**Background**

We are a farm machinery brand, and we have our products made under contract. Our customers, growers and spraying contractors, treat fields that are too wet, steep or tall for a tractor. They need a folding four-rotor crop-spraying drone that travels in a pickup and is made ready at the field's edge by one person.

**Goals**

- Carry and spray 20 litres (20 kg) of liquid.
- Hover for at least 5 minutes with a full tank, with thrust in reserve of at least 1.8 times the take-off weight.
- Spray up to 10 litres a minute, with the drop size set in flight between 50 and 300 micrometres.
- Report the liquid left to within half a litre while flying.
- Open and fold by hand, without tools. The motors must not start unless every arm is locked.
- Fold to within 1,200 mm long, 950 mm wide and 750 mm high, blades included.
- Weigh no more than 30 kg without battery and liquid.

**Constraints**

- Volume: 20,000 a year.
- Battery: our existing pack of 14 cells, 52.2 V, 13 Ah and 6 kg, which can give 300 A for seconds. Its body is 300 mm wide, with a wider top and a latch on each side. It goes in from above, on to a blade connector, and is changed at every landing.
- Sensors: our existing rotating radar, 80 mm across and 166 mm high, stands upright at the front. A stereo camera and a tilting pilot camera look ahead. Two satellite antennas stand at least 250 mm apart.
- Environment: 0 to 45 °C, dust, pesticide and fertiliser mist, and a rinse with water after each day's work. It lands on rough ground and stubble.

**Design reasoning**

**What it has to lift**

I budget 26 kg for the aircraft. With the 6 kg pack and 20 kg of liquid it takes off at 52 kg, or 510 N, so each rotor hovers at 128 N.

The battery is fixed, so the rotor's size decides the flight time. At 1,372 mm across, a rotor needs about 8 N m at 1,350 rpm, which is 1.13 kW at the shaft. With 77% left after motor, controller and leads, that is 28 A an arm and 112 A in all. Using 85% of the pack gives 13 × 0.85 / 112 h, or 5.9 minutes. Hover power rises as the diameter falls: a handier 1,000 mm rotor would draw about 154 A and last 4.3 minutes. I keep the large rotor.

At its peak of 18 N m the rotor gives 290 N. That is the load case for everything from the blades to the frame.

**Putting large rotors in a small package**

The rotors must stand more than 1,372 mm apart, so the arms are 738 mm from hinge to rotor. The front ones fold back and the rear ones forward, along the tank's sides. Each blade pivots on an M8 bolt and folds back along its arm.

With all four arms level, two pairs of folded blades would lie side by side. A pair is 156 mm wide: 80 mm between bolts plus a 76 mm chord. Even with the blades parallel, the width would be 2 × (252 + 40 + 38 + 156) = 972 mm, which is over the limit. So I stow the rear arms above the front ones, with their hinges at 458 mm against 340 mm.

That alone isn't enough, because the front blades lie 122.5 mm above their tubes and would reach 462 mm, straight into the rear hinges. Leaning the front hinge pins 6 degrees toward the tail lets the folded arms slope down, and the blades then pass the rear hinges at about 403 mm. The rear pins lean 3 degrees, so those arms rise toward the nose. The price is that the rotors lean too, and the aircraft hovers 4 to 5 degrees nose-down.

Opened by 118 degrees in front and 130 behind, the rotor discs on one side clear each other by about 40 mm in plan.

**Arms that lock, and show it**

The arm is a carbon tube of 45 × 41 mm. At full thrust the moment at the root's mouth is 290 × 0.654 = 190 N m. On a section modulus of 2,780 mm³ that is 68 MPa.

At the hinge it is 214 N m, taken between the upper stop face and the lower end of the 8 mm pin, some 43 mm apart: about 5 kN. With the latch's preload, the 6.9 mm fork plate sees at most about 100 MPa under the pin. Die-cast A380 yields near 160.

A screwed collar could hold the arm too, but a loose one looks like a tight one. I use a lever that pushes a rod 7 degrees past dead centre, where two sprung balls click in. A turnbuckle sets the preload. A proximity switch in each arm root sees the rod only past dead centre, and the motors arm only with all four shut.

**Frame**

Two die-cast cross frames carry the hinges, and two 30 × 50 × 2.5 mm aluminium tubes join them. One large casting would need a tool over the whole body; this way the long pieces are sawn stock. Two tongues of each frame reach into each beam and are bonded there, and the outer one is also held by four M6. Behind it the casting carries about 110 MPa at full thrust by estimate, still to be tested. The front arms' cables run between the tongues, in a gap of 13.7 mm.

The skids are bent 28 mm tube with soft feet. Without liquid and battery, the aircraft's centre of mass lies about 270 mm ahead of the middle when only the front arms are open, and 300 mm behind it when only the rear ones are. A slope of 10 degrees adds up to 75 mm. Feet that end 237 mm ahead, under the front legs, would let it tip on its nose even on level ground, so the legs slope outward below the frames, and the feet reach 360 mm forward and 380 mm back.

**Motors and controllers**

A reducer would add oil, noise and wear, so the motors drive directly: 12 N m rated and 18 N m peak, against 8 N m in hover. At 48 rpm/V they reach 2,500 rpm unloaded, and 290 N needs about 2,030. Two 6002 bearings carry each shaft. The 290 N of lift is a tenth of one bearing's static rating.

A controller that loses 3% of 1.46 kW makes 44 W. Four of them in the closed tail would make 175 W, so each hangs under its own tube, in the rotor's wash, potted in a finned casting.

**Liquid**

The blown HDPE tank fills the room between the beams, and its shoulders reach over them. A float can't give half a litre while the liquid sloshes, so the tank stands on three 50 kg load cells. Shoulder screws hold it down with 1 mm of play, which leaves the weighing free.

Two pumps are laid out for 6 litres a minute each. Their impellers are driven by magnets through a closed cup, so no shaft seal meets the pesticide.

With pressure nozzles, drop size and flow change together. I use a 96 mm spinning disc under each rear rotor, whose speed sets the drops. The power is flow times rim speed squared: 0.1 kg/s at 31 m/s takes 97 W. The motor's 120 W are enough for about 1.3 litres a minute at 15,000 rpm. The discs hang only about 110 mm above the ground, so each stalk sits in a rubber boot that gives way.

**Making and building it**

At 20,000 a year, tools pay for nearly every shape. Frames, arm roots, levers, clamps, motor bases and bells are die-cast A380, with draft on their walls and machining where they fit. Covers and floors are moulded ASA. The blade clamps are forged 7075.

The blades are glass-filled nylon. Their necks are up to 13 mm thick and would sink in one shot, so each is moulded over a core of the same nylon.

Power leads run from the tail, through the rear hinges or the beams, and up the tubes. Braid covers them where they cross a hinge.

Frames and beams are joined first, then come skids, clips, battery guides, load cells and the floors with their boards. The tank goes in with its pumps, then the front arms, the nose cover, the rear arms and the tail cover. For service the tank lifts out, with the rear arms open, after three screws and its hoses and leads.

The battery runs down between rollers 304 mm apart, rests on the guides' tops, and latches under a bar in each.

**Against the brief**

- 20 litres: met. The tank holds about 23 by estimate from its outline, and the lift counts 20 in.
- Hover for 5 minutes: 5.9 by calculation, but 5.4 with the extra mass below and 3 A for the electronics. The assumed 77% must be measured; to be tested.
- Thrust: the rotors could give 4 × 290 / 510 = 2.3 times the weight, but the pack sets the limit. Its 300 A are 2.7 times the hover current, and thrust goes with power to the two-thirds, which makes 1.9 times; to be tested, as the pack's voltage sags. With the extra mass, a sag of 3% already misses 1.8, so I must save mass. A question to the buyer: what voltage does the pack hold at 300 A?
- Flow: 12 litres a minute by design; to be tested.
- Drops: missed in part; the rest is to be tested. The finest are possible only at about 2.6 litres a minute in all. At the full 10 they would take 0.083 kg/s at 75 m/s, or about 470 W a disc, so there the brief is missed. A question to the buyer: are 2.6 litres a minute enough for the finest drops?
- Liquid left to half a litre: to be tested. The errors from the hoses' pull and the aircraft's movements have to be worked out.
- By hand, with locked arms proven: designed in, but not proven. The lever's force, about 90 N by estimate, is to be tested by one person, and the arming lock with a failed switch.
- Folded size: about 1,080 × 820 × 640 mm, of 1,200 × 950 × 750; met. The width is over the front blades, which splay up to 13 degrees.
- Mass: 28.7 of 30 kg by estimate, too close to call until one is weighed. The pieces and wiring may come to 2.7 kg over my 26 kg budget, which would cost about 26 seconds of hover and bring the thrust down to 1.83 times the weight.
- Volume: the processes suit 20,000 a year.
- Battery: its width fits, with 2 mm a side; depth, latches and plug must be checked against the buyer's drawing. The antennas stand 328 mm apart, and the radar, upright on the ground, and the cameras have their places in the nose.
- Rough ground and stubble: to be tested. Stubble taller than about 110 mm touches the discs; if the buyer's fields have it, the skids must be higher. Their landing load is still to be calculated.
- Dust, mist, rinsing and heat: to be tested. The boards' plugs are packed with gel and the controllers potted, but the covers are not sealed, and the motors draw in mist. Their windings' coating and bearing seals must be specified, and the controllers' temperature at 45 °C calculated.

The rear arms open first and fold last, as the front blades' tips would otherwise meet the folded rear motors. With only the rear ones open, a slope of 10 degrees brings the centre of mass to 375 mm, and the feet end at 380. If someone mixes up that order, it is 345 of 360 mm. That is too little on estimated masses, so the skids must reach further at both ends. A fall could hurt someone, so this is to be tested before release.

The arm clips are strong enough for carrying it upright, but not for the road. A clip's 80 N, 167 mm from the hinge, hold 13 N m, and a jolt of 1 g sideways turns a rear arm outward with about 27 N m. So on the road a hook-and-loop strap ties each arm to its side beam, beside the clip, and takes the rest, about 120 N. The four straps are kept wound on the skids, each turn lapping the last by about 5 mm so that the hooks hold.

design.py (build123d, millimetres) builds the pieces and their assembly, and ends with product, the parts list, where each made piece names the folder of its shop programs. Its other words: bodies: what moves as one, the first standing still; joins: how the copies of a body hold; joints: a tree, each at 0 in the pose drawn; stops: copies that meet at the end of a range; loops: pins that close a linkage; order: each copy with the way it comes from, and how far; show: about six seconds of the product at work; carries: the load of its use; yearly: how many are made in a year; spec: the ratings, loads, sizes and flows of such a product; drives: what moves each axis; tools: tool points with their payload; balances: it walks, flies, swims or balances; harnesses: wires and cables with their ends, holds and runs, cut to length. Part 1 of 4:

FILE: design.py
"""The nose points to -x."""
from functools import cache
from math import acos, atan2, copysign, cos, degrees, dist, pi, radians, sin, sqrt, tan

from build123d import *


X, Y, Z = Vector(1, 0, 0), Vector(0, 1, 0), Vector(0, 0, 1)
BOTH = (-1, 1)
CUT = Mode.SUBTRACT

# Skeleton. A cross frame's own x points away from the tank, and its z lies along its hinge pins.
HINGE = {"Front": (-287, 340), "Rear": (281, 458)}  # x, z of each pair of hinges
LEAN = {"Front": 6, "Rear": 3}  # the pins' tops lean toward the tail
FOLD = {"Front": 118, "Rear": 130}  # swing from stowed to open
HINGE_Y = 235
PIN_OFFSET = 17  # hinge pin to the tube's axis
ARM = 738  # hinge to rotor
TUBE_D, TUBE_WALL, GLUE = 45, 2, 0.1

# Cross frames
FRAME_H, FORK_GAP, FRAME_DRAFT = 58, 44.2, 1
WEB_X, WEB_T, WEB_END, FLANGE_X = -30, 3.5, 208, 45
STOP_FACE = 41  # hinge pin to the faces that meet when the arm is open
BEAD_Y = (35, 110)  # ribs whose feet take screws
TONGUE_T, TONGUE_H, TONGUE_END = 7, 44.4, -92  # bonded in the beam's bore with toughened epoxy, and screwed
TONGUE_SCREWS = [(u, v) for u in (53, 85) for v in (-13, 13)]  # along the beam from the hinge line, and across it
INNER_TONGUE_T, INNER_TONGUE_END, INNER_TONGUE_GLUE = 4, -58, 0.3  # bonded at the bore's other side, so that the two tongues take the beam's twist as a pair
JOGGLE_X, JOGGLE = (-31, -38), 3.5  # the inner tongue's root steps round the cable window
BULKHEAD_Y, BULKHEAD_T, BULKHEAD_X, BULKHEAD_TOE, HAUNCH = 201.2, 7, -6, 32, 8  # carries each tongue on into both flanges
LEG_X = {"Front": -8, "Rear": 20}
SOCKET_D, SOCKET_H, LEG_SCREW_Z = 36, 36, -50
GUSSET_Y, GUSSET_T, GUSSET_H = (112, 200), 5, {"Front": 13, "Rear": 26}  # two ribs run from each socket to the web
SOCKET_EASE = 1  # the sockets are this much longer than wide, so that both legs go in together
SLOT_CUTTER_D, SLOT_CUTS = 125, [(57, 25), (28, -40)]  # the fork's gap is sunk from two sides
FLOOR_SCREWS = [(36, s * y) for y in BEAD_Y for s in BOTH]
DECK_SCREWS = [(x, s * BEAD_Y[0]) for x in (34, 10) for s in BOTH]
NOSE_SCREWS = [(-15, s * BEAD_Y[1]) for s in BOTH]
HOSE_HOLES = [(-6, s * 16) for s in BOTH]
LEAD_HOLES, FLANGE_T = [(19, s * 18) for s in BOTH], 3.5
POSTS, POST_TOP = [(x, s * y) for x, y in ((-15, 92), (32, 74)) for s in BOTH], {"Front": 45, "Rear": 35}  # the casting lies on these while it is milled
DAM_X, DAM_T, DAM_TOP = -26, 3, 34.5  # keeps out water that creeps under the cover's eave
PARTITION_Y, PARTITION_T = {"Front": 145, "Rear": 168.5}, 5  # foam walls close each side of the boards' rooms
TIE_Y, TIE_X = 135, (6, 21)  # two bundles are tied to the lower flange, through slots beside them
WINDOW_Y, WINDOW_SIZE, GROMMET_BORE = 188, (16, 28), 12  # the cables' way from the channel into a side beam
METER_SCREW_Y = 16
STOCK = 0.5  # left on castings where they are machined
RIM_R, EDGE_BREAK = 1, 0.3  # the cast rims are rounded and the cut edges broken, as hands work the latches here

# Side beams, whose span is counted from hinge line to hinge line
BEAM_W, BEAM_H, BEAM_WALL, BEAM_Y = 30, 50, 2.5, 191
BEAM_SPAN = dist(HINGE["Front"], HINGE["Rear"])
BEAM_RISE = degrees(atan2(HINGE["Rear"][1] - HINGE["Front"][1], HINGE["Rear"][0] - HINGE["Front"][0]))
BEAM_ANGLE = {"Front": BEAM_RISE + LEAN["Front"], "Rear": -BEAM_RISE - LEAN["Rear"]}  # as each frame sees it
RIVET_HOLE, RIVET_HEAD, RIVET_THREAD = 6, 0.5, (4.2, 8.7)  # blind rivet nuts M4 with reduced heads, as set
CLIP_AT, CLIP_W, CLIP_T, CLIP_MOUTH, CLIP_DROP, CLIP_PITCH = 167, 25, 7, 37, 49, 18
CLIP_FOOT = BEAM_Y + BEAM_W / 2 + RIVET_HEAD - HINGE_Y - PIN_OFFSET  # from the folded tube's axis
CELL_AT, CELL_H, CELL_W, CELL_PITCH, CELL_REACH, CELL_BUTTON, BUTTON_R = 280, 14, 18, 14, 66, 3, 8.5  # load cells
FRONT_CELL_X, CELL_LEAD = -6, 245
SHOE_L, SHOE_T, SHOE_PLAY, KEEPER_D, KEEPER_L = 36, 4, 1, 6, 8  # the tank's shoes straddle the cells, and are free by this play on their keeper screws
GUIDE_X, GUIDE_W, GUIDE_T, GUIDE_Z = 200, 54, 22, (372, 497)
GUIDE_SCREWS = [(s * 15, 441) for s in BOTH]
ROLLER_Z, ROLLER_D, ROLLER_W = (392, 430, 474), 14, 13
CATCH_W, CATCH_D, CATCH_AT, CATCH_FLOOR = 36, 4, (492, 8.5), 485  # the battery rests on both guides' tops, and its latches hook under these bars

# Landing gear
SKID_D, SKID_WALL, SKID_R, SKID_Y, SKID_Z = 28, 1.5, 56, 191, 21
SKID_BENDS = [(-490, SKID_Z), (-142, SKID_Z), (-72, 90), (172, 90), (253, SKID_Z), (480, SKID_Z)]  # long enough to stand with only one pair of arms open
KNEE_DROP = {"Front": 100, "Rear": 125}  # from the hinge line to the leg's first bend
FOOT_X, FOOT_L, FOOT_SCREW = (-325, 345), 70, (26, 21)
ROAD_STRAP_X, ROAD_STRAP_W, ROAD_STRAP_T = (-46, 52), 96, 2  # each is drawn as one layer, edge to edge, on the skid's raised middle; in use its turns lap by about 5 mm, so that the hooks hold, and the band is shorter; on the road they tie the folded arms to the side beams

# Covers
COVER_WALL, COVER_R = 2, 6
COVER_BLEND, WALL_BLEND = 1, 1.2  # inside corners of the covers, and of the mouldings with walls of 2.5
EAVE = FRAME_H / 2 + 1.5  # the covers' lower edge over the frames
TAIL_RIM, NOSE_RIM, FLOOR_T, FLOOR_LIP = -32, -72, 2.5, 30
TAIL_FACETS = [((0, 0, 62), (0, 0, 1)), ((0, 178, 62), (0, 0.66, 0.75)), ((0, 209, TAIL_RIM), (0, 1, 0.04)), ((123, 0, TAIL_RIM), (1, 0, 0.03)), ((104, 0, 62), (0.6, 0, 0.8)),
               ((123, 85, TAIL_RIM), (1, 0.08, 0.03)), ((115, 180, TAIL_RIM), (0.7, 0.72, 0.03)), ((-54, 0, TAIL_RIM), (-1, 0, 0.03))]  # a point and the outward normal
NOSE_FACETS = [((0, 0, 50), (0, 0, 1)), ((42, 0, 50), (0.42, 0, 1)), ((0, 168, 50), (0, 0.3, 0.95)), ((0, 214, NOSE_RIM), (0, 1, 0.03)), ((178, 0, NOSE_RIM), (1, 0, 0.04)),
               ((178, 60, NOSE_RIM), (1, 0.3, 0.05)), ((58, 210, NOSE_RIM), (0.364, 1, 0.05)), ((-34, 0, NOSE_RIM), (-1, 0, 0.03))]
BAY_WALL_X, BAY_HALF, PLUG_DECK = -35, 158, 46
PLUG_X, PLUG_SIZE, PLUG_SCREWS = -17, (26, 88), [(5, s * 38) for s in BOTH]
LIGHT_X, LIGHT_SIZE = 7, (8, 24)
PLUG_SEAT, PLUG_GASKET_T = PLUG_DECK - COVER_WALL - 0.7, 1
RTK_AT, RTK_Z, RTK_D, RTK_H = (9, 164), 67, 43, 27
RADAR_X, RADAR_Z, RADAR_D, RADAR_H, RADAR_SCREW = 126, 4, 80, 166, 18
TOWERS = {"Front": [(100, s * 128) for s in BOTH], "Rear": [(88, s * 179) for s in BOTH]}
TOWER_TOP = {"Front": 10, "Rear": 46}
STEREO_W, STEREO_H = 104, 26
LAMP_AT, LAMP_TURN, LAMP_W, LAMP_H = (124, 186), 70, 18, 62

# Boards: middle in the cross frame's coordinates, size, and the screws' distance from the edge
BOARD_T, BOARD_R, BOARD_EDGE, BOARD_LIFT = 1.6, 3, 4.5, 8
BOARDS = {"Power": ((82, 0), (68, 170)), "Spray": ((79, -128), (62, 74)), "Avionics": ((96, 0), (76, 130))}
RADIO_AT, RADIO_SIZE, UNIT_PITCH = (82, 128), (50, 64, 16), 36  # bought units sit on two screws at this pitch
RADIO_COAX = {"left link": (-16, -22), "right link": (-16, -8), "left RTK": (-16, 8), "right RTK": (-16, 22), "video": (-2, -24)}  # SMA sockets
RADIO_BUS, SOCKET_RISE = (14, -24), 6
REAR_RADAR_X, GIMBAL_X, STEREO_X = 84, 144, 163

# Arm root and latch: x along the arm and y outward, from the hinge pin
KNUCKLE_H, KNUCKLE_R, PIN_D, BUSH_D, BUSH_FLANGE = 40, 14, 8, 12, 2
ARM_GROMMET_X, ARM_GROMMET_T, ARM_GROMMET_PITCH = 50, 6, 14
ROOT_FLANGE, ROOT_END, ROOT_D = 46, 84, 52
EYE_EDGE, EYE_WALL, BUSH_L = -12.5, 6.8, 6  # the knuckle round its bushes
ROOT_SCREW, ROOT_PAD = 60, 28.5  # its tip keys the bonded tube, and ends flush with the bore
LEVER_PIVOT, LUG, LEVER_L, LATCH_PIN_D = (24, 51), (46, 53), 75, 5
BARREL_D, CHEEK_L, CHEEK_T, CHEEK_EDGE = 12, 18, 5, -8  # the barrel that the rod screws into; the lever's walls are thicker and deeper round it
OVER_CENTRE = 7  # degrees by which the shut lever has passed dead centre
DETENT, DETENT_D, DETENT_L, DETENT_HOLE = (58, 46.6), 5, 18, 3  # a sprung ball on each side of the lug clicks into the shut lever
SENSOR_AT, SENSOR_D, SENSOR_L = (74, 45), 8, 16  # sees the rod from 5 degrees past dead centre on, 1.7 off when shut
LEVER_ROOT_W, LEVER_W, LEVER_TAIL, EYE_T = 43.6, 24, 36, 6

# Motor, from the tube's axis up
CLAMP_L, CLAMP_H = 80, 30
PEG_X, PEG_D = 24, 6  # the halves are screwed face to face, with the tube bonded between them in epoxy; a peg in each clocks it
MOTOR_SCREWS = [(a * 22, b * 31) for a in BOTH for b in BOTH]
HANGER_Y, GUARD_SEAT, GUARD_SCREW_Z = 29, 40, 8
PHASE_X, PHASE_Z = -26, 36  # where the phase leads leave the stator
STATOR_D, STATOR_H, STATOR_Z, STATOR_BORE = 100, 33, 47, 70
AIR_GAP, MAGNET_T = 0.5, 2
RING_BORE = STATOR_D + 2 * (AIR_GAP + MAGNET_T)
RING_D, RING_Z = 109, (45, 86)
SHAFT_D, BEARING_D, BEARING_W, BEARING_Z = 15, 32, 9, (36, 71)  # ball bearings 6002
WAVE_H, WAVE_T, BEARING_PRESS, BEARING_FLOAT, SHAFT_SLIP = 2, 0.4, 0.02, 0.02, 0.01  # the upper outer ring is pressed in, the lower floats on a wave washer of 60 N; the shaft slips through both inner rings
CIRCLIP_Z = BEARING_Z[0] - WAVE_H
CIRCLIP_D, CIRCLIP_T = 33.7, 1.2  # DIN 472 groove for a 32 bore
RETAINER_BORE, RETAINER_D, RETAINER_T = 6.4, 17, 3  # DIN 7349 thick washer: it spans the shaft's end and clamps the inner rings
BASE_D, BASE_TOP, BASE_LIP, BELL_TOP, PILOT_D, PILOT_H = 92, 82, 28, 103, 19, 7
FAN_D, FAN_RIM, FAN_TOP, FAN_VANES = 138, 97, 106, 18
HUB_SCREWS = [(a * 10, b * 10) for a in BOTH for b in BOTH]
GUARD_WALL, GUARD_FLAT = 2, 0.4  # a flat band runs down each side, round the screw
GUARD_ROWS = [(-44, -52, 34, 48, 2.6), (-41, -62, 46, 60, 2.7), (-34, -67, 68, 64, 2.6), (-24, -69, 85, 66, 2.5), (27, -70, 88, 68, 2.5), (33, -69, 85, 67, 2.4), (53, -60, 60, 60, 2)]  # z, x from, x to, half width, fullness
GUARD_INSIDE = [(1, 0.1, 0.025), (0.9, 0.5, 0.025), (0.8, 0.9, 0.02), (0.5, 1, 0.01), (-0.2, 1, 0), (-0.6, 1, -0.01), (0, 1.6, -0.02)]  # at each row: the wall's share up and inward, and the draft

# Propeller
BLADE_PIVOT, BLADE_L, BLADE_Z, BLADE_ROOT_D, BLADE_ROOT_H = 40, 646, 122.5, 26, 14
WASHER_T, WASHER_FREE, SLEEVE_D = 1.5, 1.7, 16  # the sleeve sets the washers' squeeze, and so about 1 N m of friction
SEAT_Z, YOKE_Z = BLADE_Z - BLADE_ROOT_H / 2 - WASHER_T, BLADE_Z + BLADE_ROOT_H / 2 + WASHER_T
EAR_D, HUB_D, YOKE_T, YOKE_H, YOKE_FLOOR, BOLT_FLOOR, CAP_D = 31, 56, 7, 10, 4, 5, 40
BLADE_ROWS = [(0, 24, 0, 13), (20, 25, 5, 12.5), (45, 33, 17, 11), (80, 48, 23, 9.5), (140, 66, 23, 7.6), (220, 76, 19, 5.8), (300, 74, 16, 5.4),
              (400, 62, 13, 4.8), (520, 47, 10, 3.6), (BLADE_L, 32, 9, 2.4)]  # from the bolt: width in plan, pitch, thickness
BLADE_DROOP, BLADE_TIP_R = 12, 6
GATE_FLAT = 0.5  # on the root's heel, so that what is left of the gates stays within the round
BLADE_SWING = 115  # each way from spread, until the neck meets the hub
HOLDER_T, HOLDER_LEAN, HOLDER_GRIP = 20, 48, 2
AJAR = 30  # an arm opened so far is out of its clip, and its latch is still out of the holder's way
HOLDER_OFF, HOLDER_ARC, HOLDER_LIFT = 76, 1500, 9  # past the blades' tips, where the hand lifts it off, and the radius and angle of that lift

# Speed controller, from the motor's axis
ESC_X, ESC_L, ESC_W = -131, 120, 53
ESC_RIM, ESC_SKIRT, ESC_FLOOR, ESC_FINS, ESC_PAD, ESC_HORN = -16, -28, -40, -50, 2.5, -5
ESC_BOARD, ESC_SIDE_SCREW = (104, 44), (56, -22)
POT_TOP, ESC_DRAINS = -23, range(20, 41, 5)  # the board is potted up to the drains
ESC_SLOT = (84, 22)  # in the tube's underside

# Atomizer, from the motor's axis
BOOT_END, NECK_D, NECK_TOP, STALK_WALL = -140, 27, -122, 2.5
HEAD_X, HEAD_D, HEAD_TOP, HEAD_RIM, HEAD_SCREW_Y = -64, 57, -208, -250, 20
STALK_EDGE = [(18, -162), (-35, HEAD_RIM)]  # its open underside
VALVE_X, DISC_D, DISC_Z, DISC_RIBS = -27, 96, -321, 18
PEG_R, PEGS, NOZZLE_X = 41, 3, 11

# Tank
TANK_WALL, TANK_R, TANK_EDGE, TANK_CREASE, TANK_SEAM, TANK_FLOOR = 3.5, 10, 5.5, 3, -30, 205
FILLER_Y, FILLER_D, FILLER_TOP = -122, 105, 584
FILLER_PITCH, RIDGE_H, RIDGE_ANGLE, RIDGE_CREST, RIDGE_TOP = 5, 2.5, 45, 0.9, -2.5
CAP_BORE, CAP_GROOVE, CAP_RELIEF, CAP_RUNOUT = 106.2, 1.2, (-2.6, 0.8), -0.9  # the flanks overlap 1.9 a side; the thread is chased, as the moulds have no unscrewing core
CAP_GASKET_T, CAP_GASKET_FREE, CAP_MOUTH, CAP_LEAD = 2, 3, -14, 2.7
VENT_HOLES, VENT_HOLE_D, VENT_R = 6, 2.5, 7.5  # air comes in through these, and lifts the umbrella under them
PUMP_X, PUMP_Y, FLOAT_X, FLOAT_HOLE = -54, 45, -60, 17  # clear of the pinch-off seam
PORT_L, PORT_D, PORT_BORE, PORT_STEP, PORT_THREAD = 12, 20, 23.2, (4, 7), 16  # an O-ring 20 x 2 seals radially between the steps of spigot and port
PORT_H, INSERT_D, INSERT_L = PORT_L + TANK_WALL, 5.6, 8
VOLUTE_D, VOLUTE_Z, CASING_END, CUP_END, OUTLET_Y, OUTLET_END = 47, -11, -19, -44.5, 17, 52  # from the port's underside
PUMP_SCREWS, PORT_SCREWS = ([(32 * cos(radians(a)), 32 * sin(radians(a))) for a in angles] for angles in ((75, 165, 255, 345), (120, 300)))

PITCH = {2.5: 0.45, 3: 0.5, 4: 0.7, 5: 0.8, 6: 1, 8: 1.25, 16: 1.5}


# The boards' sockets in the order of their references, with the net of each pin
VOLTS = 52.2
BUS, PACK, BRIDGE = ["+12V", "GND", "CANH", "CANL"], ["GND", "VBAT"], ["+3V3", "GND", "CELL_P", "CELL_N"]
RAILS = ["VFLIGHT", "VLAMP", "VRADAR", "+12V"]
TRUNK = [*RAILS, "GND", "GND", "CANH", "CANL", "PWM1", "PWM2", "PWM3", "PWM4", "LATCHED", "VSENSE"]
SOCKETS = {
    "Controller": {"plus": ["VBAT"], "minus": ["GND"], "signal": ["PWM", *BUS[1:]], "U": ["U"], "V": ["V"], "W": ["W"]},
    "Power": {"plus": ["VBAT"], "minus": ["GND"], **{f"arm {n}": PACK for n in (1, 2, 3, 4)}, **{f"signal {n}": [f"PWM{n}", *BUS[1:], "VLATCH", "GND", f"ARM{n}"] for n in (1, 2, 3, 4)}, "trunk": TRUNK,
              "battery bus": BUS[2:], "spray supply": ["GND", "VSPRAY"], "spray bus": BUS[1:], "radio": ["VFLIGHT", *BUS[1:]], "rear radar": ["VREAR", *BUS[1:]]},
    "Spray": {"supply": ["GND", "VSPRAY"], "bus": BUS[1:], **{f"{what} {n}": [f"V{what[0].upper()}{n}", "GND", f"PWM_{what[0].upper()}{n}"] for what in ("pump", "atomizer") for n in (1, 2)},
              "flow meter": [*BUS[:2], "FLOW_A", "FLOW_B"], "level switch": ["LEVEL", "GND"]},
    "Avionics": {"trunk": TRUNK, "radar": ["VRADAR", *BUS[1:]], "stereo camera": BUS, "gimbal": BUS, **{f"lamp {n}": ["VLAMP", "LAMP"] for n in (1, 2)},
                 **{f"cell {n}": BRIDGE for n in (1, 2, 3)}},
}
# Where they stand, from each board's middle
ESC_INLET, ESC_SIGNAL, ESC_PHASES = (-38.3, 5.5), (-30.5, -2.5), {"U": -13.7, "V": 5.3, "W": 24.3}
BATTERY_PADS, ARM_PLUG_Y, ARM_SIGNAL_X = (-8, 10), {1: -38, 2: 38, 3: -63, 4: 63}, 4
POWER_PLUGS = {"trunk": (25, 31), "battery bus": (5, 3), "spray supply": (25, -70), "spray bus": (15, -50), "radio": (25, 68), "rear radar": (25, 54)}
SPRAY_PLUGS = {"supply": (14, 29), "bus": (25, 14), "pump 1": (-25, 20), "pump 2": (-25, 7), "atomizer 1": (-25, -20), "atomizer 2": (-25, -7), "flow meter": (25, -4), "level switch": (25, -20)}
AVIONICS_PLUGS = {"trunk": (-28, 24), "radar": (30, -8), "stereo camera": (30, 30), "gimbal": (30, 10), "lamp 1": (28, -52), "lamp 2": (28, 52), "cell 1": (-28, -4), "cell 2": (-28, -36),
                  "cell 3": (-28, -20)}

# ---------------------------------------------------------------- features

def outline(*corners):
    """A face through corners (x, y), or (x, y, radius) where they are rounded."""
    if sum(a[0] * b[1] - a[1] * b[0] for a, b in zip(corners, corners[1:] + corners[:1])) < 0:
        corners = corners[::-1]
    points, stops, edges = [Vector(c[0], c[1]) for c in corners], [], []
    for k, (corner, p) in enumerate(zip(corners, points)):
        back, on = (points[k - 1] - p).normalized(), (points[(k + 1) % len(points)] - p).normalized()
        r, half = corner[2] if len(corner) > 2 else 0, radians(back.get_angle(on)) / 2
        stops.append((p + back * (r / tan(half)), p + on * (r / tan(half))))
        if r:
            edges.append(Edge.make_three_point_arc(stops[-1][0], p + (back + on).normalized() * (r / sin(half) - r), stops[-1][1]))
    face = Face(Wire(edges + [Edge.make_line(a[1], b[0]) for a, b in zip(stops, stops[1:] + stops[:1])]))
    return face if face.normal_at().Z > 0 else -face


def rounded(x, y, length, width, r):
    return [(x + a * length / 2, y + b * width / 2, r) for a, b in ((-1, -1), (1, -1), (1, 1), (-1, 1))]


def oblong(x, y, length, width, r=0):
    return outline(*rounded(x, y, length, width, r))


def mirrored(*half):
    """Corners on one side of the x axis, then their mirror images."""
    return [*half, *[(c[0], -c[1], *c[2:]) for c in half[::-1]]]


def prism(face, start, end, draft=0, on=Plane.XY):
    """The face, drawn on a plane, from start to end along its normal; it narrows by the draft on its way."""
    rise = Z * abs(end - start)
    solid = Solid.extrude_taper(face, rise, draft) if draft else Solid.extrude(face, rise)
    return (solid if end > start else solid.mirror(Plane.XY)).moved(on.location * Pos(0, 0, start))


def round_bar(at, along, d, length, draft=0):
    """A boss, pin or cored hole that narrows by the draft on its way."""
    on = Plane(at, z_dir=along)
    return Solid.make_cone(d / 2, d / 2 - length * tan(radians(draft)), length, on) if draft else Solid.make_cylinder(d / 2, length, on)


def turned(*corners, at=(0, 0, 0)):
    """Corners (radius, z) revolved about z."""
    return Solid.revolve(outline(*corners).moved(Plane.XZ.location), 360, Axis.Z).moved(Pos(at))


def ring(bore, d, z0, z1):
    return turned((bore / 2, z0), (d / 2, z0), (d / 2, z1), (bore / 2, z1))


def block(x0, x1, y0, y1, z0, z1):
    return Solid.make_box(abs(x1 - x0), abs(y1 - y0), abs(z1 - z0), Plane((min(x0, x1), min(y0, y1), min(z0, z1))))


def across(corners, half_width):
    """Corners (x, z) of a side view, extruded to both sides."""
    return prism(outline(*corners), -half_width, half_width, on=Plane.XZ)


def around(solid, count, start=0):
    return [solid.rotate(Axis.Z, start + k * 360 / count) for k in range(count)]


def pair(solid, about=Plane.XZ):
    return [solid, solid.mirror(about)]


def faceted(facets, r, less=0):
    """A convex body, alike on both sides of y = 0, bounded by facets (point, normal) with edges of radius r; less takes an even layer off it."""
    core = block(-900, 900, -900, 900, -900, 900)
    for point, normal in facets:
        for s in BOTH if normal[1] else (1,):
            out = Vector(normal[0], s * normal[1], normal[2]).normalized()
            core = core.split(Plane(Vector(point[0], s * point[1], point[2]) - out * (r or less), z_dir=out), Keep.BOTTOM)
    return core.offset_3d([], r - less, kind=Kind.ARC) if r else core


def creases(shape, hollow=True):
    """The edges where faces meet in a sharp inside corner, or else in a sharp outside one."""
    normals = {}
    for face in shape.faces():
        for edge in face.edges():
            normals.setdefault(edge, []).append(face.normal_at(edge @ 0.5))
    return ShapeList(edge for edge, n in normals.items() if n[0].get_angle(n[-1]) > 10 and (n[0].cross(n[-1]).dot(edge % 0.5) < 0) == hollow)


def plain(at, along, d, depth):
    return {"at": tuple(Vector(at)), "along": tuple(along), "d": d, "depth": depth}


def reamed(at, along, d, depth):
    return plain(at, along, d - 0.2, depth + 3) | {"ream": d}


def tapped(at, along, size, depth):
    return plain(at, along, round(size - PITCH[size], 2), depth + 3 * PITCH[size] + 0.3 * size) | {"tap": size, "tap_depth": depth}


def drilled(holes):
    """What drill, reamer and tap take out; a hole's depth counts to the drill's point."""
    tools = []
    for h in holes:
        r, depth = h.get("ream", h["d"]) / 2, h["depth"]
        mouth = [(r, h["tap_depth"]), (h["tap"] / 2, h["tap_depth"]), (h["tap"] / 2, -1)] if "tap" in h else [(r, -1)]
        tools.append(turned((0, -1), (0, depth), (r, depth - 0.6 * r), *mouth).moved(Plane(h["at"], z_dir=h["along"]).location))
    return tools


def corner_screws(size, at=(0, 0)):
    return [(at[0] + a * (size[0] / 2 - BOARD_EDGE), at[1] + b * (size[1] / 2 - BOARD_EDGE)) for a in BOTH for b in BOTH]


# ---------------------------------------------------------------- where things lie

def point(place, x=0, y=0, z=0):
    return (place * Pos(x, y, z)).position


def way(place, direction):
    return point(place, *direction) - point(place)


FRAME = {end: Pos(x, 0, z) * Rot(0, LEAN[end], 0) * Rot(0, 0, 180 * (end == "Front")) for end, (x, z) in HINGE.items()}
NOSE, TAIL = FRAME["Front"], FRAME["Rear"]
BEAM = {s: Pos(HINGE["Front"][0], s * BEAM_Y, HINGE["Front"][1]) * Rot(0, -BEAM_RISE, 0) for s in BOTH}
GUIDE = {s: Plane((GUIDE_X, s * (BEAM_Y - BEAM_W / 2 - RIVET_HEAD), 0), x_dir=X * s, z_dir=Y * -s).location for s in BOTH}
CELLS = [*[BEAM[s] * Pos(CELL_AT, 0, BEAM_H / 2 + RIVET_HEAD) for s in BOTH], NOSE * Pos(FRONT_CELL_X, 0, -FRAME_H / 2 - CELL_H) * Rot(0, 0, 180)]
PUMP = {s: Pos(PUMP_X, s * PUMP_Y, TANK_FLOOR - PORT_L) for s in BOTH}
FILLER = Pos(TANK_SEAM, FILLER_Y, FILLER_TOP)

LEVER_SHUT = degrees(atan2(LUG[1] - LEVER_PIVOT[1], LUG[0] - LEVER_PIVOT[0])) - OVER_CENTRE
ROD_L = (point(Pos(*LEVER_PIVOT) * Rot(0, 0, LEVER_SHUT), LEVER_L) - Vector(LUG)).length


def lever_angle(fold):
    """Fork, lever, rod and arm are a four-bar. The lever swings out as the arm opens; the hand then presses it past dead centre, until its heel lies on the tube.
    The rod is a turnbuckle, set so that the shut latch presses the stop faces together with 1.5 kN."""
    reach = point(Rot(0, 0, -fold), *LUG) - Vector(LEVER_PIVOT)
    return degrees(atan2(reach.Y, reach.X) + acos((LEVER_L**2 + reach.length**2 - ROD_L**2) / (2 * LEVER_L * reach.length)))


class Arm:
    """The places on one folded arm. side is -1 on the left; hand is 1 where the arm opens, and its rotor turns, anticlockwise."""

    def __init__(self, number, end, side, clamp_turn, splay, holder_at, holder_roll):
        self.n, self.end, self.side, self.holder_at = number, end, side, holder_at
        self.name = f"{end.lower()} {'left' if side < 0 else 'right'}"
        self.hand = hand = side if end == "Front" else -side
        self.tube = FRAME[end] * Rot(0, 0, 180) * Pos(0, hand * (HINGE_Y + PIN_OFFSET), 0)
        self.pin = self.tube * Pos(0, -hand * PIN_OFFSET, 0)
        self.root = self.pin * Rot(90 - 90 * hand, 0, 0)
        self.motor = self.tube * Pos(ARM, 0, 0)
        self.esc = self.motor * Pos(ESC_X, 0, 0)
        self.rotor = self.motor * Rot(0, 0, hand * (90 + clamp_turn))
        self.bolts = [self.rotor * Pos(s * BLADE_PIVOT, 0, 0) for s in BOTH]  # inner, outer
        self.blades = [bolt * Pos(0, 0, BLADE_Z) * Rot(0, 0, hand * (90 - clamp_turn - a)) for bolt, a in zip(self.bolts, splay)]
        self.spread = [90 + clamp_turn + splay[0], 90 - clamp_turn - splay[1]]
        self.holder = self.tube * Pos(holder_at, 0, 0) * Rot(0, 0, 90 - 90 * hand) * Rot(-holder_roll, 0, 0) * Plane.YZ.location
        self.clip = self.tube * Plane((CLIP_AT, 0, 0), x_dir=Y * hand, z_dir=X * (hand if end == "Rear" else -hand)).location
        pivot, lever = point(Rot(0, 0, FOLD[end]), *LEVER_PIVOT), FOLD[end] + lever_angle(FOLD[end])
        rod = point(Pos(pivot) * Rot(0, 0, lever), LEVER_L) - Vector(LUG)
        self.lever = self.root * Pos(pivot) * Rot(0, 0, lever)
        self.rod = self.root * Pos(*LUG) * Rot(0, 0, degrees(atan2(rod.Y, rod.X)))
        self.throw = round(max(lever_angle(a) for a in range(FOLD[end])) - lever_angle(FOLD[end]) + 0.05, 1)
        self.grommet = self.tube * Pos(ARM_GROMMET_X, 0, 0) * Plane.YZ.location


ARMS = [Arm(1, "Front", -1, -12, (12.5, 8.5), 325, 6), Arm(2, "Front", 1, 0, (13, 10), 325, 6),
        Arm(3, "Rear", -1, -4, (4.5, 1.5), 245, -4), Arm(4, "Rear", 1, -8, (3, 3), 143, -4)]
FRONT_ARMS, REAR_ARMS = ARMS[:2], ARMS[2:]


# ---------------------------------------------------------------- frame and landing gear

def fork(end):
    """A fork in its cross frame: x along the open arm, y toward the latch."""
    return Pos(0, -HINGE_Y) * Rot(0, 0, FOLD[end] - 180)


def frame_parting(end):
    return -WEB_X * tan(radians(BEAM_ANGLE[end]))


def tongue_point(end, u, y, v):
    return point(Rot(0, BEAM_ANGLE[end], 0), -u, y, v)


def window(end, side):
    """The middle of a cable window, on the web's inner face."""
    return Pos(WEB_X + WEB_T, side * WINDOW_Y, 0.6 * frame_parting(end)) * Plane.YZ.location


def frame_channel(end):
    """The room between a cross frame's flanges, with the fork gaps and the cable windows toward the beams."""
    back, mouth = WEB_X + WEB_T, 80
    with BuildPart() as room:
        add(prism(oblong(0, 0, 2 * WEB_END - 8, 53, 5), mouth, back, 1, Plane.YZ))
        for y in (0, *BEAD_Y):
            beads = [prism(oblong(s * y, t * 26, 8.4, 14, 2.5), back - 1, mouth + 1, 0.6, Plane.YZ) for s in (BOTH if y else (1,)) for t in BOTH]
            add(beads, mode=CUT)
        add([prism(oblong(s * y, 0, 3, 56), back - 1, back + 9, 3, Plane.YZ) for y in (55, 140) for s in BOTH], mode=CUT)
        add(pair(prism(oblong(WEB_END + 40, 0, 120, FORK_GAP - 0.2), mouth, back, 0.8, Plane.YZ)))
        add(pair(prism(oblong(WEB_END + 49, 0, 102, FORK_GAP - 0.2), mouth, WEB_X - 4, 0.8, Plane.YZ)))
        add([prism(oblong(0, 0, *WINDOW_SIZE, 5), 1, -WEB_T - 1, 3).moved(window(end, s)) for s in BOTH])
        bulkhead = across(mirrored((back - 1, 28), (BULKHEAD_TOE, 28), (BULKHEAD_TOE, 21), (BULKHEAD_X, 14, 10)), 300)
        add(pair(prism(oblong(BULKHEAD_Y, 0, BULKHEAD_T, 60), back - 1, mouth, 0.8, Plane.YZ) & bulkhead), mode=CUT)
    return room.part


def frame_holes(end):
    """Holes that are drilled from below, and those that are drilled in the jig from the sides and from above."""
    low, pins = -FRAME_H / 2, [(point(fork(end)), PIN_D), (point(fork(end), *LEVER_PIVOT), LATCH_PIN_D)]
    below = [reamed((p.X, s * p.Y, low), Z, d, FRAME_H + 1) for p, d in pins for s in BOTH]
    below += [tapped((x, y, low), Z, 4, 12) for x, y in FLOOR_SCREWS]
    jig = [tapped(tongue_point(end, u, s * (BEAM_Y + BEAM_W / 2 - BEAM_WALL), v), Y * -s, 6, TONGUE_T + 2.5) for u, v in TONGUE_SCREWS for s in BOTH]
    jig += [plain((LEG_X[end], s * (SKID_Y + SOCKET_D / 2), LEG_SCREW_Z), Y * -s, 5.5, SOCKET_D + 3) for s in BOTH]
    if end == "Front":
        below += [tapped((FRONT_CELL_X - k * CELL_PITCH, 0, low), Z, 4, 12) for k in (0, 1)]
        jig += [tapped((x, y, -low), -Z, 4, 12) for x, y in DECK_SCREWS + NOSE_SCREWS]
    else:
        jig += [tapped((x, y, -low), -Z, 4, 12) for x, y in DECK_SCREWS[:2]]
        jig += [plain((WEB_X, s * METER_SCREW_Y, frame_parting(end)), X, 4.5, 7) for s in BOTH]
    return below, jig


def on_fork(end, *corners):
    return [(*tuple(point(fork(end), s, t))[:2], r) for s, t, r in corners]


def frame_plan(end):
    """The outline at the parting."""
    forks = on_fork(end, (0, -14, 20), (36, -13, 12), (STOP_FACE + 1.5, 1, 4), (STOP_FACE + 1.5, 39, 4), (28, 63, 7), (11, 56, 3))
    return outline(*mirrored((WEB_X, -WEB_END - 6, 4), *forks, (FLANGE_X, -196, 5)))


def tongue_length(end, stop):
    """A side view that ends a tongue, with draft to both sides of the parting."""
    tip, high = -stop * tan(radians(BEAM_ANGLE[end])), POST_TOP["Front"] - 1
    return across([(WEB_X + 14, -high), (stop + (high + tip) / 70, -high), (stop, tip), (stop + (high - tip) / 70, high), (WEB_X + 14, high)], 300)


def inner_tongue(end):
    """Follows the beam's slope, and ends short of the battery guide's rivet nuts. The cables pass between it and the outer tongue."""
    t, edge, face_y = INNER_TONGUE_T, TONGUE_H / 2 / cos(radians(BEAM_ANGLE[end])), BEAM_Y - BEAM_W / 2 + BEAM_WALL + INNER_TONGUE_GLUE
    section = Plane.YZ * outline((0.3, edge, 1), (t - 0.7, edge, 1), (t, 0), (t - 0.7, -edge, 1), (0.3, -edge, 1), (0, 0))
    path = [Vector(x, face_y - step, -x * tan(radians(BEAM_ANGLE[end]))) for x, step in zip((0, *JOGGLE_X, TONGUE_END), (JOGGLE, JOGGLE, 0, 0))]
    with BuildPart() as tongue:
        add([Solid.extrude(section.moved(Pos(a)), b - a) for a, b in zip(path, path[1:])])
        add(tongue_length(end, INNER_TONGUE_END), mode=Mode.INTERSECT)
    return tongue.part


@cache
def frame_casting(end):
    """A die-cast channel whose flanges run out into the two hinge forks."""
    top, parting, face_y = FRAME_H / 2, frame_parting(end), BEAM_Y + BEAM_W / 2 - BEAM_WALL
    with BuildPart() as frame:
        add([prism(frame_plan(end), parting, s * top, FRAME_DRAFT) for s in BOTH])
        fillet(frame.faces().filter_by(Axis.Z).edges(), RIM_R)
        # tongues that reach into the side beams
        inner, outer, edge = face_y - TONGUE_T, face_y + 0.4, TONGUE_H / 2
        section = outline((inner + 0.5, edge, 1.5), (outer - 0.3, edge, 1.5), (outer, 0), (outer - 0.3, -edge, 1.5), (inner + 0.5, -edge, 1.5), (inner, 0))
        add(pair(prism(section, -110, 0, on=Plane.YZ).rotate(Axis.Y, BEAM_ANGLE[end]) & tongue_length(end, TONGUE_END)))
        add(pair(inner_tongue(end)))
        free = -copysign(1, parting)  # the side on which the tongue leaves the web bare
        crotch = lambda x: -x * tan(radians(BEAM_ANGLE[end])) + free * (edge - 0.2) / cos(radians(BEAM_ANGLE[end]))
        haunch = across([(WEB_X + 2, parting), (WEB_X - HAUNCH, parting), (WEB_X - HAUNCH + 0.4, crotch(WEB_X - HAUNCH)), (WEB_X - 3, crotch(WEB_X) + free * 2, 6), (WEB_X + 1, free * (top - 1)), (WEB_X + 2, free * (top - 1))], 300)
        add(pair(prism(oblong(WEB_X, (inner + face_y) / 2, 40, TONGUE_T - 0.4), parting, free * top, 0.8) & haunch))
        add(frame_channel(end), mode=CUT)
        # sockets for the legs
        for y in GUSSET_Y:
            along = Vector(WEB_X + RIM_R + 3.2 - LEG_X[end], y - SKID_Y)
            slope = across([(0, 1), (0, -GUSSET_H[end]), (SOCKET_D / 2, -GUSSET_H[end]), (along.length, -3), (along.length + 1, 1)], GUSSET_T)
            add(pair((prism(oblong(along.length / 2, 0, along.length, GUSSET_T), 0, -GUSSET_H[end], 1.5) & slope).moved(Plane((LEG_X[end], SKID_Y, -top), x_dir=along, z_dir=Z).location)))
        add([round_bar((LEG_X[end] - SOCKET_EASE / 2, s * SKID_Y, -top), -Z, SOCKET_D + 0.5, SOCKET_H, 0.8) for s in BOTH])
        add([round_bar((LEG_X[end] - SOCKET_EASE / 2, s * SKID_Y, -top - SOCKET_H), Z, SKID_D - 0.2, SOCKET_H - 0.3, 0.8) for s in BOTH], mode=CUT)
        # pockets in the forks' tops, and the seat of each pin's head
        for pocket in ([(10, -6, 2), (35, -6, 7), (35, 27, 2), (10, 27, 2)], [(-5, 11, 1), (6, 11, 1), (6, 27, 1), (-1, 27, 1), (-10, 18, 1)], [(-29, -6, 1), (-11, -6, 1), (-9, 8, 1), (-13, 14, 1)]):
            add(pair(prism(outline(*on_fork(end, *pocket)), top + 1, top - 1.2, 10)), mode=CUT)
        add([round_bar((0, s * HINGE_Y, top), -Z, 16, 3, 10) for s in BOTH], mode=CUT)
        start, stop = (PLUG_SIZE[1] / 2 + 4 if end == "Rear" else -1), PARTITION_Y[end] + PARTITION_T / 2
        add(pair(prism(oblong(DAM_X, (start + stop) / 2, DAM_T, stop - start), top, DAM_TOP, 3)))
        # ways for hoses, cables and the mill's screws through the lower flange
        bare = POSTS + HOSE_HOLES * (end == "Rear")
        add([round_bar((x, y, -top), Z, 18, 7, 3) for x, y in bare + LEAD_HOLES], mode=CUT)
        add([round_bar((x, y, -top), Z, 18 + RIM_R, RIM_R, 45) for x, y in bare], mode=CUT)
        for x, width in ((TIE_X[0] - 6, 3), (sum(TIE_X) / 2, 5), (TIE_X[1] + 6, 3)):
            add([prism(oblong(x, s * TIE_Y, width, 6, 1), -top, 5 - top, 3) for s in BOTH], mode=CUT)
        add([round_bar((x, y, POST_TOP[end]), -Z, 11.5, POST_TOP[end] - top, -1.5) for x, y in POSTS])
        add([round_bar((x, y, POST_TOP[end]), -Z, 7, POST_TOP[end] - top + 5, 2) for x, y in POSTS], mode=CUT)
    return frame.part


def cross_frame(end):
    face_y = BEAM_Y + BEAM_W / 2 - BEAM_WALL
    with BuildPart() as frame:
        add(frame_casting(end))
        for s, t in SLOT_CUTS:
            add(pair(round_bar(point(fork(end), s, t, -FORK_GAP / 2), Z, SLOT_CUTTER_D, FORK_GAP)), mode=CUT)
        add(pair(block(STOP_FACE, STOP_FACE + 10, -20, 55, -40, 40).moved(fork(end))), mode=CUT)
        add(pair(block(TONGUE_END - 5, WEB_X - 4, face_y, face_y + 5, -60, 60)), mode=CUT)
        add(block(TONGUE_END - 5, TONGUE_END + 0.3, -250, 250, -60, 60), mode=CUT)  # where the gate was
        for ease in (0, SOCKET_EASE):
            add([round_bar((LEG_X[end] - ease, s * SKID_Y, -FRAME_H / 2), -Z, SKID_D + 0.3, SOCKET_H) for s in BOTH], mode=CUT)
        for holes in frame_holes(end):
            add(drilled(holes), mode=CUT)
    return frame.part


def make_front_frame():
    return cross_frame("Front")


def make_rear_frame():
    return cross_frame("Rear")


BEAM_SETBACK = {end: (8.5 - WEB_X) / cos(radians(a)) for end, a in BEAM_ANGLE.items()}  # hinge line to the mitred end


def beam_screws(side):
    """Where the screws into both tongues stand on a beam's outer face."""
    return [(x, side * BEAM_W / 2, v) for u, v in TONGUE_SCREWS for x in (u, BEAM_SPAN - u)]


def clip_screws(arm):
    return [arm.clip * Plane((CLIP_FOOT, -CLIP_DROP + s * CLIP_PITCH / 2, 0), z_dir=X).location for s in BOTH]


def rivet_nuts(side):
    """Their places on a beam, z outward: for two arm clips, the battery guide and the load cell."""
    own = BEAM[side].inverse()
    places = [own * at * Pos(0, 0, -RIVET_HEAD) for arm in ARMS if arm.side == side for at in clip_screws(arm)]
    return places + [own * GUIDE[side] * Pos(x, z, -RIVET_HEAD) for x, z in GUIDE_SCREWS] + [Pos(CELL_AT + k * CELL_PITCH, 0, BEAM_H / 2) for k in (0, 1)]


def beam_holes(side):
    holes = [plain(at, Y * -side, 6.2, 6) for at in beam_screws(side)]
    holes += [plain(point(at), way(at, -Z), RIVET_HOLE, 6) for at in rivet_nuts(side)]
    return holes + [plain((CELL_LEAD, 0, BEAM_H / 2), -Z, 12, 8)]


def side_beam(side):
    (front, rear), lean = BEAM_SETBACK.values(), [BEAM_H * tan(radians(abs(a))) for a in BEAM_ANGLE.values()]
    with BuildPart() as beam:
        with BuildSketch(Plane.YZ):
            RectangleRounded(BEAM_W, BEAM_H, 3)
            RectangleRounded(BEAM_W - 2 * BEAM_WALL, BEAM_H - 2 * BEAM_WALL, 3 - BEAM_WALL, mode=CUT)
        extrude(amount=BEAM_SPAN)
        add(across([(front - lean[0], -BEAM_H), (BEAM_SPAN - rear - lean[1], -BEAM_H), (BEAM_SPAN - rear + lean[1], BEAM_H), (front + lean[0], BEAM_H)], BEAM_W), mode=Mode.INTERSECT)
        add(drilled(beam_holes(side)), mode=CUT)
    return beam.part


def make_left_beam():
    return side_beam(-1)


def make_right_beam():
    return side_beam(1)


def make_web_grommet():
    (wide, high), lip = WINDOW_SIZE, 1.5
    with BuildPart() as grommet:
        add(prism(oblong(0, 0, wide, high, 5), 1, -WEB_T, 3))
        add(prism(oblong(0, 0, wide + 2 * lip, high + 2 * lip, 5 + lip), 0, lip))
        add(prism(oblong(0, 0, wide + 0.8, high + 0.8, 5.4), -WEB_T, -WEB_T - lip, 30))  # a bead that snaps behind the web
        add(round_bar((0, 0, -WEB_T - lip), Z, GROMMET_BORE, WEB_T + 2 * lip, -1), mode=CUT)
    return grommet.part


def skid_corners():
    """The skid's centre line from the front socket to the rear one, in its own plane."""
    leg = lambda end: [point(FRAME[end], LEG_X[end], 0, -drop) for drop in (FRAME_H / 2, KNEE_DROP[end])]
    return [*leg("Front"), *[Vector(x, 0, z) for x, z in SKID_BENDS], *leg("Rear")[::-1]]


def make_skid():
    corners = skid_corners()
    with BuildPart() as skid:
        with BuildLine() as path:
            FilletPolyline(*corners, radius=SKID_R)
        with BuildSketch(Plane(corners[0], x_dir=Y, z_dir=corners[1] - corners[0])):
            Circle(SKID_D / 2)
            Circle(SKID_D / 2 - SKID_WALL, mode=CUT)
        sweep(path=path.wire())
        add([round_bar(point(FRAME[end], LEG_X[end], 0, LEG_SCREW_Z) - Y * SKID_D, Y, 5.5, 2 * SKID_D) for end in FRAME], mode=CUT)
    return skid.part


def make_foot_half():
    """Two of these, one turned over, are screwed together round the skid."""
    bore, sleeve, (sx, sy) = SKID_D / 2, SKID_Z - 3.5, FOOT_SCREW
    with BuildPart() as foot:
        add(round_bar((-FOOT_L / 2, 0, 0), X, 2 * sleeve, FOOT_L))
        add([round_bar((x - 2, 0, 0), X, 2 * SKID_Z, 4) for x in (-FOOT_L / 2 + 2, -13.5, -4.5, 4.5, 13.5, FOOT_L / 2 - 2)])
        add([prism(oblong(s * sx, 0, 10, 2 * sy + 10, 4.5), 0, 7) for s in BOTH])
        split(bisect_by=Plane.XY)
        add(round_bar((-FOOT_L, 0, 0), X, 2 * bore, 2 * FOOT_L), mode=CUT)
        add([round_bar((s * sx, y, 0), Z, d, 7) for s in BOTH for y, d in ((-sy, 3.2), (sy, 2.2))], mode=CUT)
    return foot.part


def make_arm_clip():
    """A springy C on the side beam that holds the folded arm with 80 N; its mouth faces outward, along x. The TPU is 70 Shore D."""
    r, foot, face, lip = TUBE_D / 2, CLIP_FOOT, CLIP_FOOT + CLIP_T, CLIP_MOUTH / 2
    with BuildPart() as clip:
        with BuildSketch():
            Circle(r + CLIP_T)
            add(outline((foot, -CLIP_DROP - 16), (face, -CLIP_DROP - 16), (face, -31, 2), (-17, -20), (-20, -15), (face, -25, 1), (face, -3, 2), (-r, -3), (-r, 2), (foot, 2, 5)))
            Circle(r, mode=CUT)
            add(outline(*mirrored((0, lip), (15.5, lip, 2), (28, 30), (40, 30))), mode=CUT)
        extrude(amount=CLIP_W / 2, both=True)
        add(drilled(clip_holes()), mode=CUT)
    return clip.part


def clip_holes():
    return [plain((CLIP_FOOT, -CLIP_DROP + s * CLIP_PITCH / 2, 0), X, 4.5, CLIP_T + 3) for s in BOTH]


def guide_skin(less=0):
    low, high = GUIDE_Z
    return faceted([((0, 0, GUIDE_T), (0, 0, 1)), ((0, 0, -20), (0, 0, -1)), ((0, GUIDE_W / 2, 0), (0, 1, 0.04)), ((low, 0, 0), (-1, 0, 0.04)),
                    ((high, 0, 0), (1, 0, 0.04)), ((high - 12, 0, GUIDE_T), (0.6, 0, 0.8))], 4, less).rotate(Axis.Z, 90)


def guide_holes():
    pins = [*[((z, GUIDE_T - 5.5), 3) for z in ROLLER_Z], (CATCH_AT, CATCH_D)]
    return [plain((s * GUIDE_W / 2, *at), X * -s, d, GUIDE_W / 2 - 2) for at, d in pins for s in BOTH]

def guide_moulding():
    """A shell on the beam's inner face, with three rollers that the battery runs down; its y is the height above the floor."""
    with BuildPart() as guide:
        add(guide_skin())
        add(guide_skin(2.5), mode=CUT)
        add([prism(oblong(0, z, ROLLER_W + 6, ROLLER_D + 7, 2), GUIDE_T - 1, GUIDE_T - 10, 1) for z in ROLLER_Z])
        add(prism(oblong(0, CATCH_FLOOR + 7.5, CATCH_W + 5, 20, 3), GUIDE_T, 0, 1) & guide_skin(1))
        split(bisect_by=Plane.XY)
        fillet(creases(guide.part), WALL_BLEND)
        roof = GUIDE_T - 2.5
        add([turned((0, 0), (6.4, 0), (6.75, roof + 0.05, WALL_BLEND), (8.2, roof + 0.05), (8.2, roof + 1), (0, roof + 1), at=(x, z, 0)) for x, z in GUIDE_SCREWS])
        add(guide_wells(), mode=CUT)
        add([prism(oblong(0, z, ROLLER_W + 1.2, ROLLER_D + 2, 1), GUIDE_T - 11, GUIDE_T + 1, 1) for z in ROLLER_Z], mode=CUT)
        add([round_bar((x, z, 0), Z, 4.5, 3) for x, z in GUIDE_SCREWS], mode=CUT)
    return guide.part


def make_battery_guide():
    with BuildPart() as guide:
        add(guide_moulding())
        add(drilled(guide_holes()), mode=CUT)
    return guide.part


def guide_wells():
    """For the screws, between the lower rollers, and round the catch bar."""
    catch = prism(oblong(0, CATCH_FLOOR + 10, CATCH_W, 20, 2), GUIDE_T, 2.5, 1)
    return [*[round_bar((x, z, GUIDE_T), -Z, 9, GUIDE_T - 2.5, 1) for x, z in GUIDE_SCREWS], round_bar((0, sum(ROLLER_Z[:2]) / 2, GUIDE_T), -Z, 8, 1, 10),
            catch.fillet(WALL_BLEND, catch.edges().group_by(Axis.Z)[0])]


def make_guide_roller():
    half = ROLLER_W / 2
    with BuildPart() as roller:
        add(turned(*mirrored((1.6, half), (3.2, half), (3.35, 1), (5.05, 1), (5.2, half), (ROLLER_D / 2 - 0.15, half))[:6], (ROLLER_D / 2, 0), (1.6, 0)))
        mirror(about=Plane.XY)
    return roller.part


# ---------------------------------------------------------------- nose and tail

def trough(floor, half, slope, *ends):
    """Facets of a recess with sloping sides."""
    return [((0, 0, floor), (0, 0, -1)), ((0, half, floor), (0, 1, -slope)), ((0, 0, floor + 60), (0, 0, 1)), *ends]


@cache
def tail_skin(less=0):
    """The tail cover's outside, or with less the room within it."""
    with BuildPart() as skin:
        add(faceted([*TAIL_FACETS, ((0, 0, TAIL_RIM - 20), (0, 0, -1))], COVER_R, less))
        bay = [((BAY_WALL_X, 0, 30), (1, 0, -0.05)), ((BAY_WALL_X, BAY_HALF, 30), (0.3, 1, -0.05)), ((-100, 0, 0), (-1, 0, 0)), ((0, 0, 100), (0, 0, 1)), ((0, 0, -100), (0, 0, -1))]
        add(faceted(bay, 4, -less), mode=CUT)
        add(faceted(trough(56, 72, 2.2, ((-100, 0, 0), (-1, 0, 0)), ((200, 0, 0), (1, 0, 0))), 8, -less), mode=CUT)
        add(faceted(trough(PLUG_DECK, 52, 0.8, ((-100, 0, 0), (-1, 0, 0)), ((16, 0, PLUG_DECK), (1, 0, -1.8))), 4, -less), mode=CUT)
        add([turned((0, 40 - less), (37 - less, 40 - less), (28 - less, RTK_Z - less, 4 - less), (0, RTK_Z - less), at=(RTK_AT[0], s * RTK_AT[1], 0)) for s in BOTH])
        fillet(creases(skin.part, hollow=not less).filter_by_position(Axis.Z, TAIL_RIM, RTK_Z), COVER_BLEND)
    return skin.part


def tower_bosses(end, room):
    """Bosses under a cover's roof that meet the towers of its floor, and their pilot holes."""
    feet = [(x, y, TOWER_TOP[end]) for x, y in TOWERS[end]]
    return [round_bar(at, Z, 6, 30, -1) & room for at in feet], [round_bar(at, Z, 2.4, 11, 0.6) for at in feet]


def frame_notch(end):
    """Where a cover's skirt is left open for its cross frame; the steep edge leans over 3 degrees, as the mould parts along it."""
    if end == "Rear":
        return across([(-100, TAIL_RIM - 1), (73, TAIL_RIM - 1), (69, EAVE, 3), (-100, EAVE)], 300)
    return across([(-70, NOSE_RIM - 1), (59, NOSE_RIM - 1), (53, EAVE, 3), (-21, EAVE), (-70, FRAME_H / 2 + 18)], 300)


def make_tail_cover():
    bosses, pilots = tower_bosses("Rear", tail_skin(COVER_WALL / 2))
    with BuildPart() as cover:
        add(tail_skin())
        add(tail_skin(COVER_WALL), mode=CUT)
        split(bisect_by=Plane.XY.offset(TAIL_RIM))
        add(frame_notch("Rear"), mode=CUT)
        add(bosses)
        fillet(creases(cover.part), COVER_BLEND)
        add(pilots, mode=CUT)
        add(prism(oblong(PLUG_X, 0, PLUG_SIZE[0] + 0.8, PLUG_SIZE[1] + 0.8, 9), PLUG_DECK - 3, PLUG_DECK + 1, 1), mode=CUT)
        add(prism(oblong(LIGHT_X, 0, LIGHT_SIZE[0] + 1, LIGHT_SIZE[1] + 1, 3), PLUG_DECK - 3, PLUG_DECK + 1, 1), mode=CUT)
        add([round_bar((x, y, PLUG_DECK - 3), Z, 3.4, 4) for x, y in PLUG_SCREWS], mode=CUT)
        add([round_bar((RTK_AT[0], s * RTK_AT[1], RTK_Z - 3), Z, 12.4, 4) for s in BOTH], mode=CUT)
    return cover.part


RADAR = Pos(RADAR_X, 0, RADAR_Z) * Rot(0, LEAN["Front"], 0)  # upright, in the leaning nose
LAMP = {s: Pos(LAMP_AT[0], s * LAMP_AT[1], NOSE_RIM + FLOOR_T) * Rot(0, 0, s * LAMP_TURN) for s in BOTH}


@cache
def nose_skin(less=0):
    with BuildPart() as skin:
        add(faceted([*NOSE_FACETS, ((0, 0, NOSE_RIM - 20), (0, 0, -1))], COVER_R, less))
        deck = [((20, 0, 55), (0.14, 0, 1)), ((20, 0, 55), (-0.4, 0, 1)), ((20, 92, 55), (0.1, 1, 0.5)), ((112, 0, 42), (1, 0, 0.6)), ((0, 0, -5), (0, 0, -1)), ((-10, 0, 0), (-1, 0, 0))]
        add(faceted(deck, 4, less))
        if less <= 0:
            fillet(creases(skin.part), COVER_BLEND)
        add([round_bar((x, y, FRAME_H / 2 + COVER_WALL - less), Z, 9 + 2 * less, 40, -1.5) for x, y in NOSE_SCREWS], mode=CUT)
    return skin.part


def grilles():
    return [prism(oblong(72 + 6 * k, s * 72, 3, 26, 1), 55, 36, 1) - nose_skin(0.7) for k in range(6) for s in BOTH]  # they are blind


def make_nose_cover():
    bosses, pilots = tower_bosses("Front", nose_skin(COVER_WALL / 2))
    with BuildPart() as cover:
        add(nose_skin())
        add(nose_skin(COVER_WALL), mode=CUT)
        split(bisect_by=Plane.XY.offset(NOSE_RIM))
        add(frame_notch("Front"), mode=CUT)
        add(bosses)
        corners = creases(cover.part)
        screw_seats = corners.filter_by(GeomType.CIRCLE).group_by(Axis.Z)[0]
        fillet([edge for edge in corners if edge not in screw_seats], COVER_BLEND)
        add(pilots, mode=CUT)
        add([round_bar((x, y, FRAME_H / 2), Z, 9 + 2 * COVER_WALL, COVER_WALL, -1.5) for x, y in NOSE_SCREWS])
        add([round_bar((x, y, FRAME_H / 2 - 1), Z, 4.5, 4) for x, y in NOSE_SCREWS], mode=CUT)
        add(round_bar((RADAR_X + 2, 0, -10), Z, RADAR_D + 8, 62, 1), mode=CUT)
        add(grilles(), mode=CUT)
        add(prism(oblong(176, 0, 20, STEREO_W + 2), NOSE_RIM - 1, NOSE_RIM + FLOOR_T + STEREO_H + 0.5, 1), mode=CUT)
        add([prism(oblong(-2, 0, 16, LAMP_W + 3), -FLOOR_T - 1, LAMP_H + 0.5, 1).moved(LAMP[s]) for s in BOTH], mode=CUT)
    return cover.part


def floor_plan(facets, rim, start):
    """A floor's outline: inside its cover's rim, from x = start on."""
    inside = faceted([*facets, ((0, 0, rim + FLOOR_T - COVER_WALL - 0.4), (0, 0, -1)), ((start - COVER_WALL - 0.4, 0, 0), (-1, 0, 0))], 0, COVER_WALL + 0.4)
    corners = inside.faces().sort_by(Axis.Z)[0].vertices()
    return outline(*[(v.X, v.Y, 4) for v in sorted(corners, key=lambda v: atan2(v.Y, v.X - 80))])


def tower_wells(end, z):
    return [round_bar((x, y, TOWER_TOP[end] - FLOOR_T), -Z, 7, TOWER_TOP[end] - z, -1.5) for x, y in TOWERS[end]]


def floor_fittings(floor, end, z, boards):
    """Adds a floor's two screw towers and the bosses of its boards, and blends them and its ribs in; z is its upper face."""
    add([round_bar((x, y, TOWER_TOP[end]), -Z, 11, TOWER_TOP[end] - z + 1, -1.5) for x, y in TOWERS[end]])
    screws = [at for name in boards for at in corner_screws(BOARDS[name][1], BOARDS[name][0])]
    add([round_bar((x, y, z), Z, 6.3, BOARD_LIFT, 1) for x, y in screws])
    fillet(creases(floor.part).filter_by_position(Axis.Z, z - 0.1, TOWER_TOP[end]), WALL_BLEND)
    add(tower_wells(end, z), mode=CUT)
    add([round_bar((x, y, TOWER_TOP[end]), -Z, 3.2, FLOOR_T) for x, y in TOWERS[end]], mode=CUT)
    add([round_bar((x, y, z - 1), Z, 2.3, BOARD_LIFT + 1) for x, y in screws], mode=CUT)


def make_tail_floor():
    z = -FRAME_H / 2
    with BuildPart() as floor:
        add(prism(floor_plan(TAIL_FACETS, TAIL_RIM, FLOOR_LIP), z - FLOOR_T, z, 2))
        add(pair(block(20, 68, PARTITION_Y["Rear"] + PARTITION_T / 2, 220, z - 5, z + 5)), mode=CUT)
        add([prism(oblong(82, s * y, 66, 1.8), z, z + 4, 2) for y in (30, 60) for s in BOTH])
        floor_fittings(floor, "Rear", z, ("Power", "Spray"))
        add([round_bar((x, y, z), -Z, 4.5, FLOOR_T) for x, y in FLOOR_SCREWS], mode=CUT)
        add([round_bar((x, y + s * UNIT_PITCH / 2, z), -Z, 3.4, FLOOR_T) for x, y in (RADIO_AT, (REAR_RADAR_X, 0)) for s in BOTH], mode=CUT)
    return floor.part


NOSE_STEP = [(FLOOR_LIP, -FRAME_H / 2 - FLOOR_T), (45, -FRAME_H / 2 - FLOOR_T, WALL_BLEND), (49, NOSE_RIM, WALL_BLEND + FLOOR_T)]  # the floor's underside, from the frame down


def make_nose_floor():
    z, (lip, knee, foot) = NOSE_RIM + FLOOR_T, NOSE_STEP
    with BuildPart() as floor:
        add(across([lip, knee, foot, (62, NOSE_RIM), (62, z), (foot[0] + FLOOR_T - 0.2, z), (knee[0] + FLOOR_T, knee[1] + FLOOR_T, foot[2]), (lip[0], lip[1] + FLOOR_T)], 170))
        add(prism(oblong(40, 0, 100, 320), NOSE_RIM, 0, 2), mode=Mode.INTERSECT)
        add(prism(floor_plan(NOSE_FACETS, NOSE_RIM, 60), NOSE_RIM, z, 2))
        gusset = across([(foot[0] + 1, z - 1), (110, z - 1), (110, z + 2), (knee[0] + 1.5, knee[1] - 4)], 200)
        add([prism(oblong(80, s * y, 100, 2.4), z - 1, z + 36, 0.8) & gusset for y in (75, 150) for s in BOTH])
        floor_fittings(floor, "Front", z, ("Avionics",))
        add([round_bar((x, y, -FRAME_H / 2), -Z, 4.5, FLOOR_T) for x, y in FLOOR_SCREWS], mode=CUT)
        add([round_bar((x, s * UNIT_PITCH / 2, z), -Z, 3.4, FLOOR_T) for x in (GIMBAL_X, STEREO_X) for s in BOTH], mode=CUT)
        add([round_bar(point(LAMP[s], x), -Z, 3.4, FLOOR_T) for x in (-9, -19) for s in BOTH], mode=CUT)
        add(round_bar((GIMBAL_X, 0, z), -Z, 12, FLOOR_T), mode=CUT)
        add([round_bar((foot[0] + 6, y, z), -Z, 3, FLOOR_T) for y in (-110, 0, 110)], mode=CUT)  # drains
    return floor.part
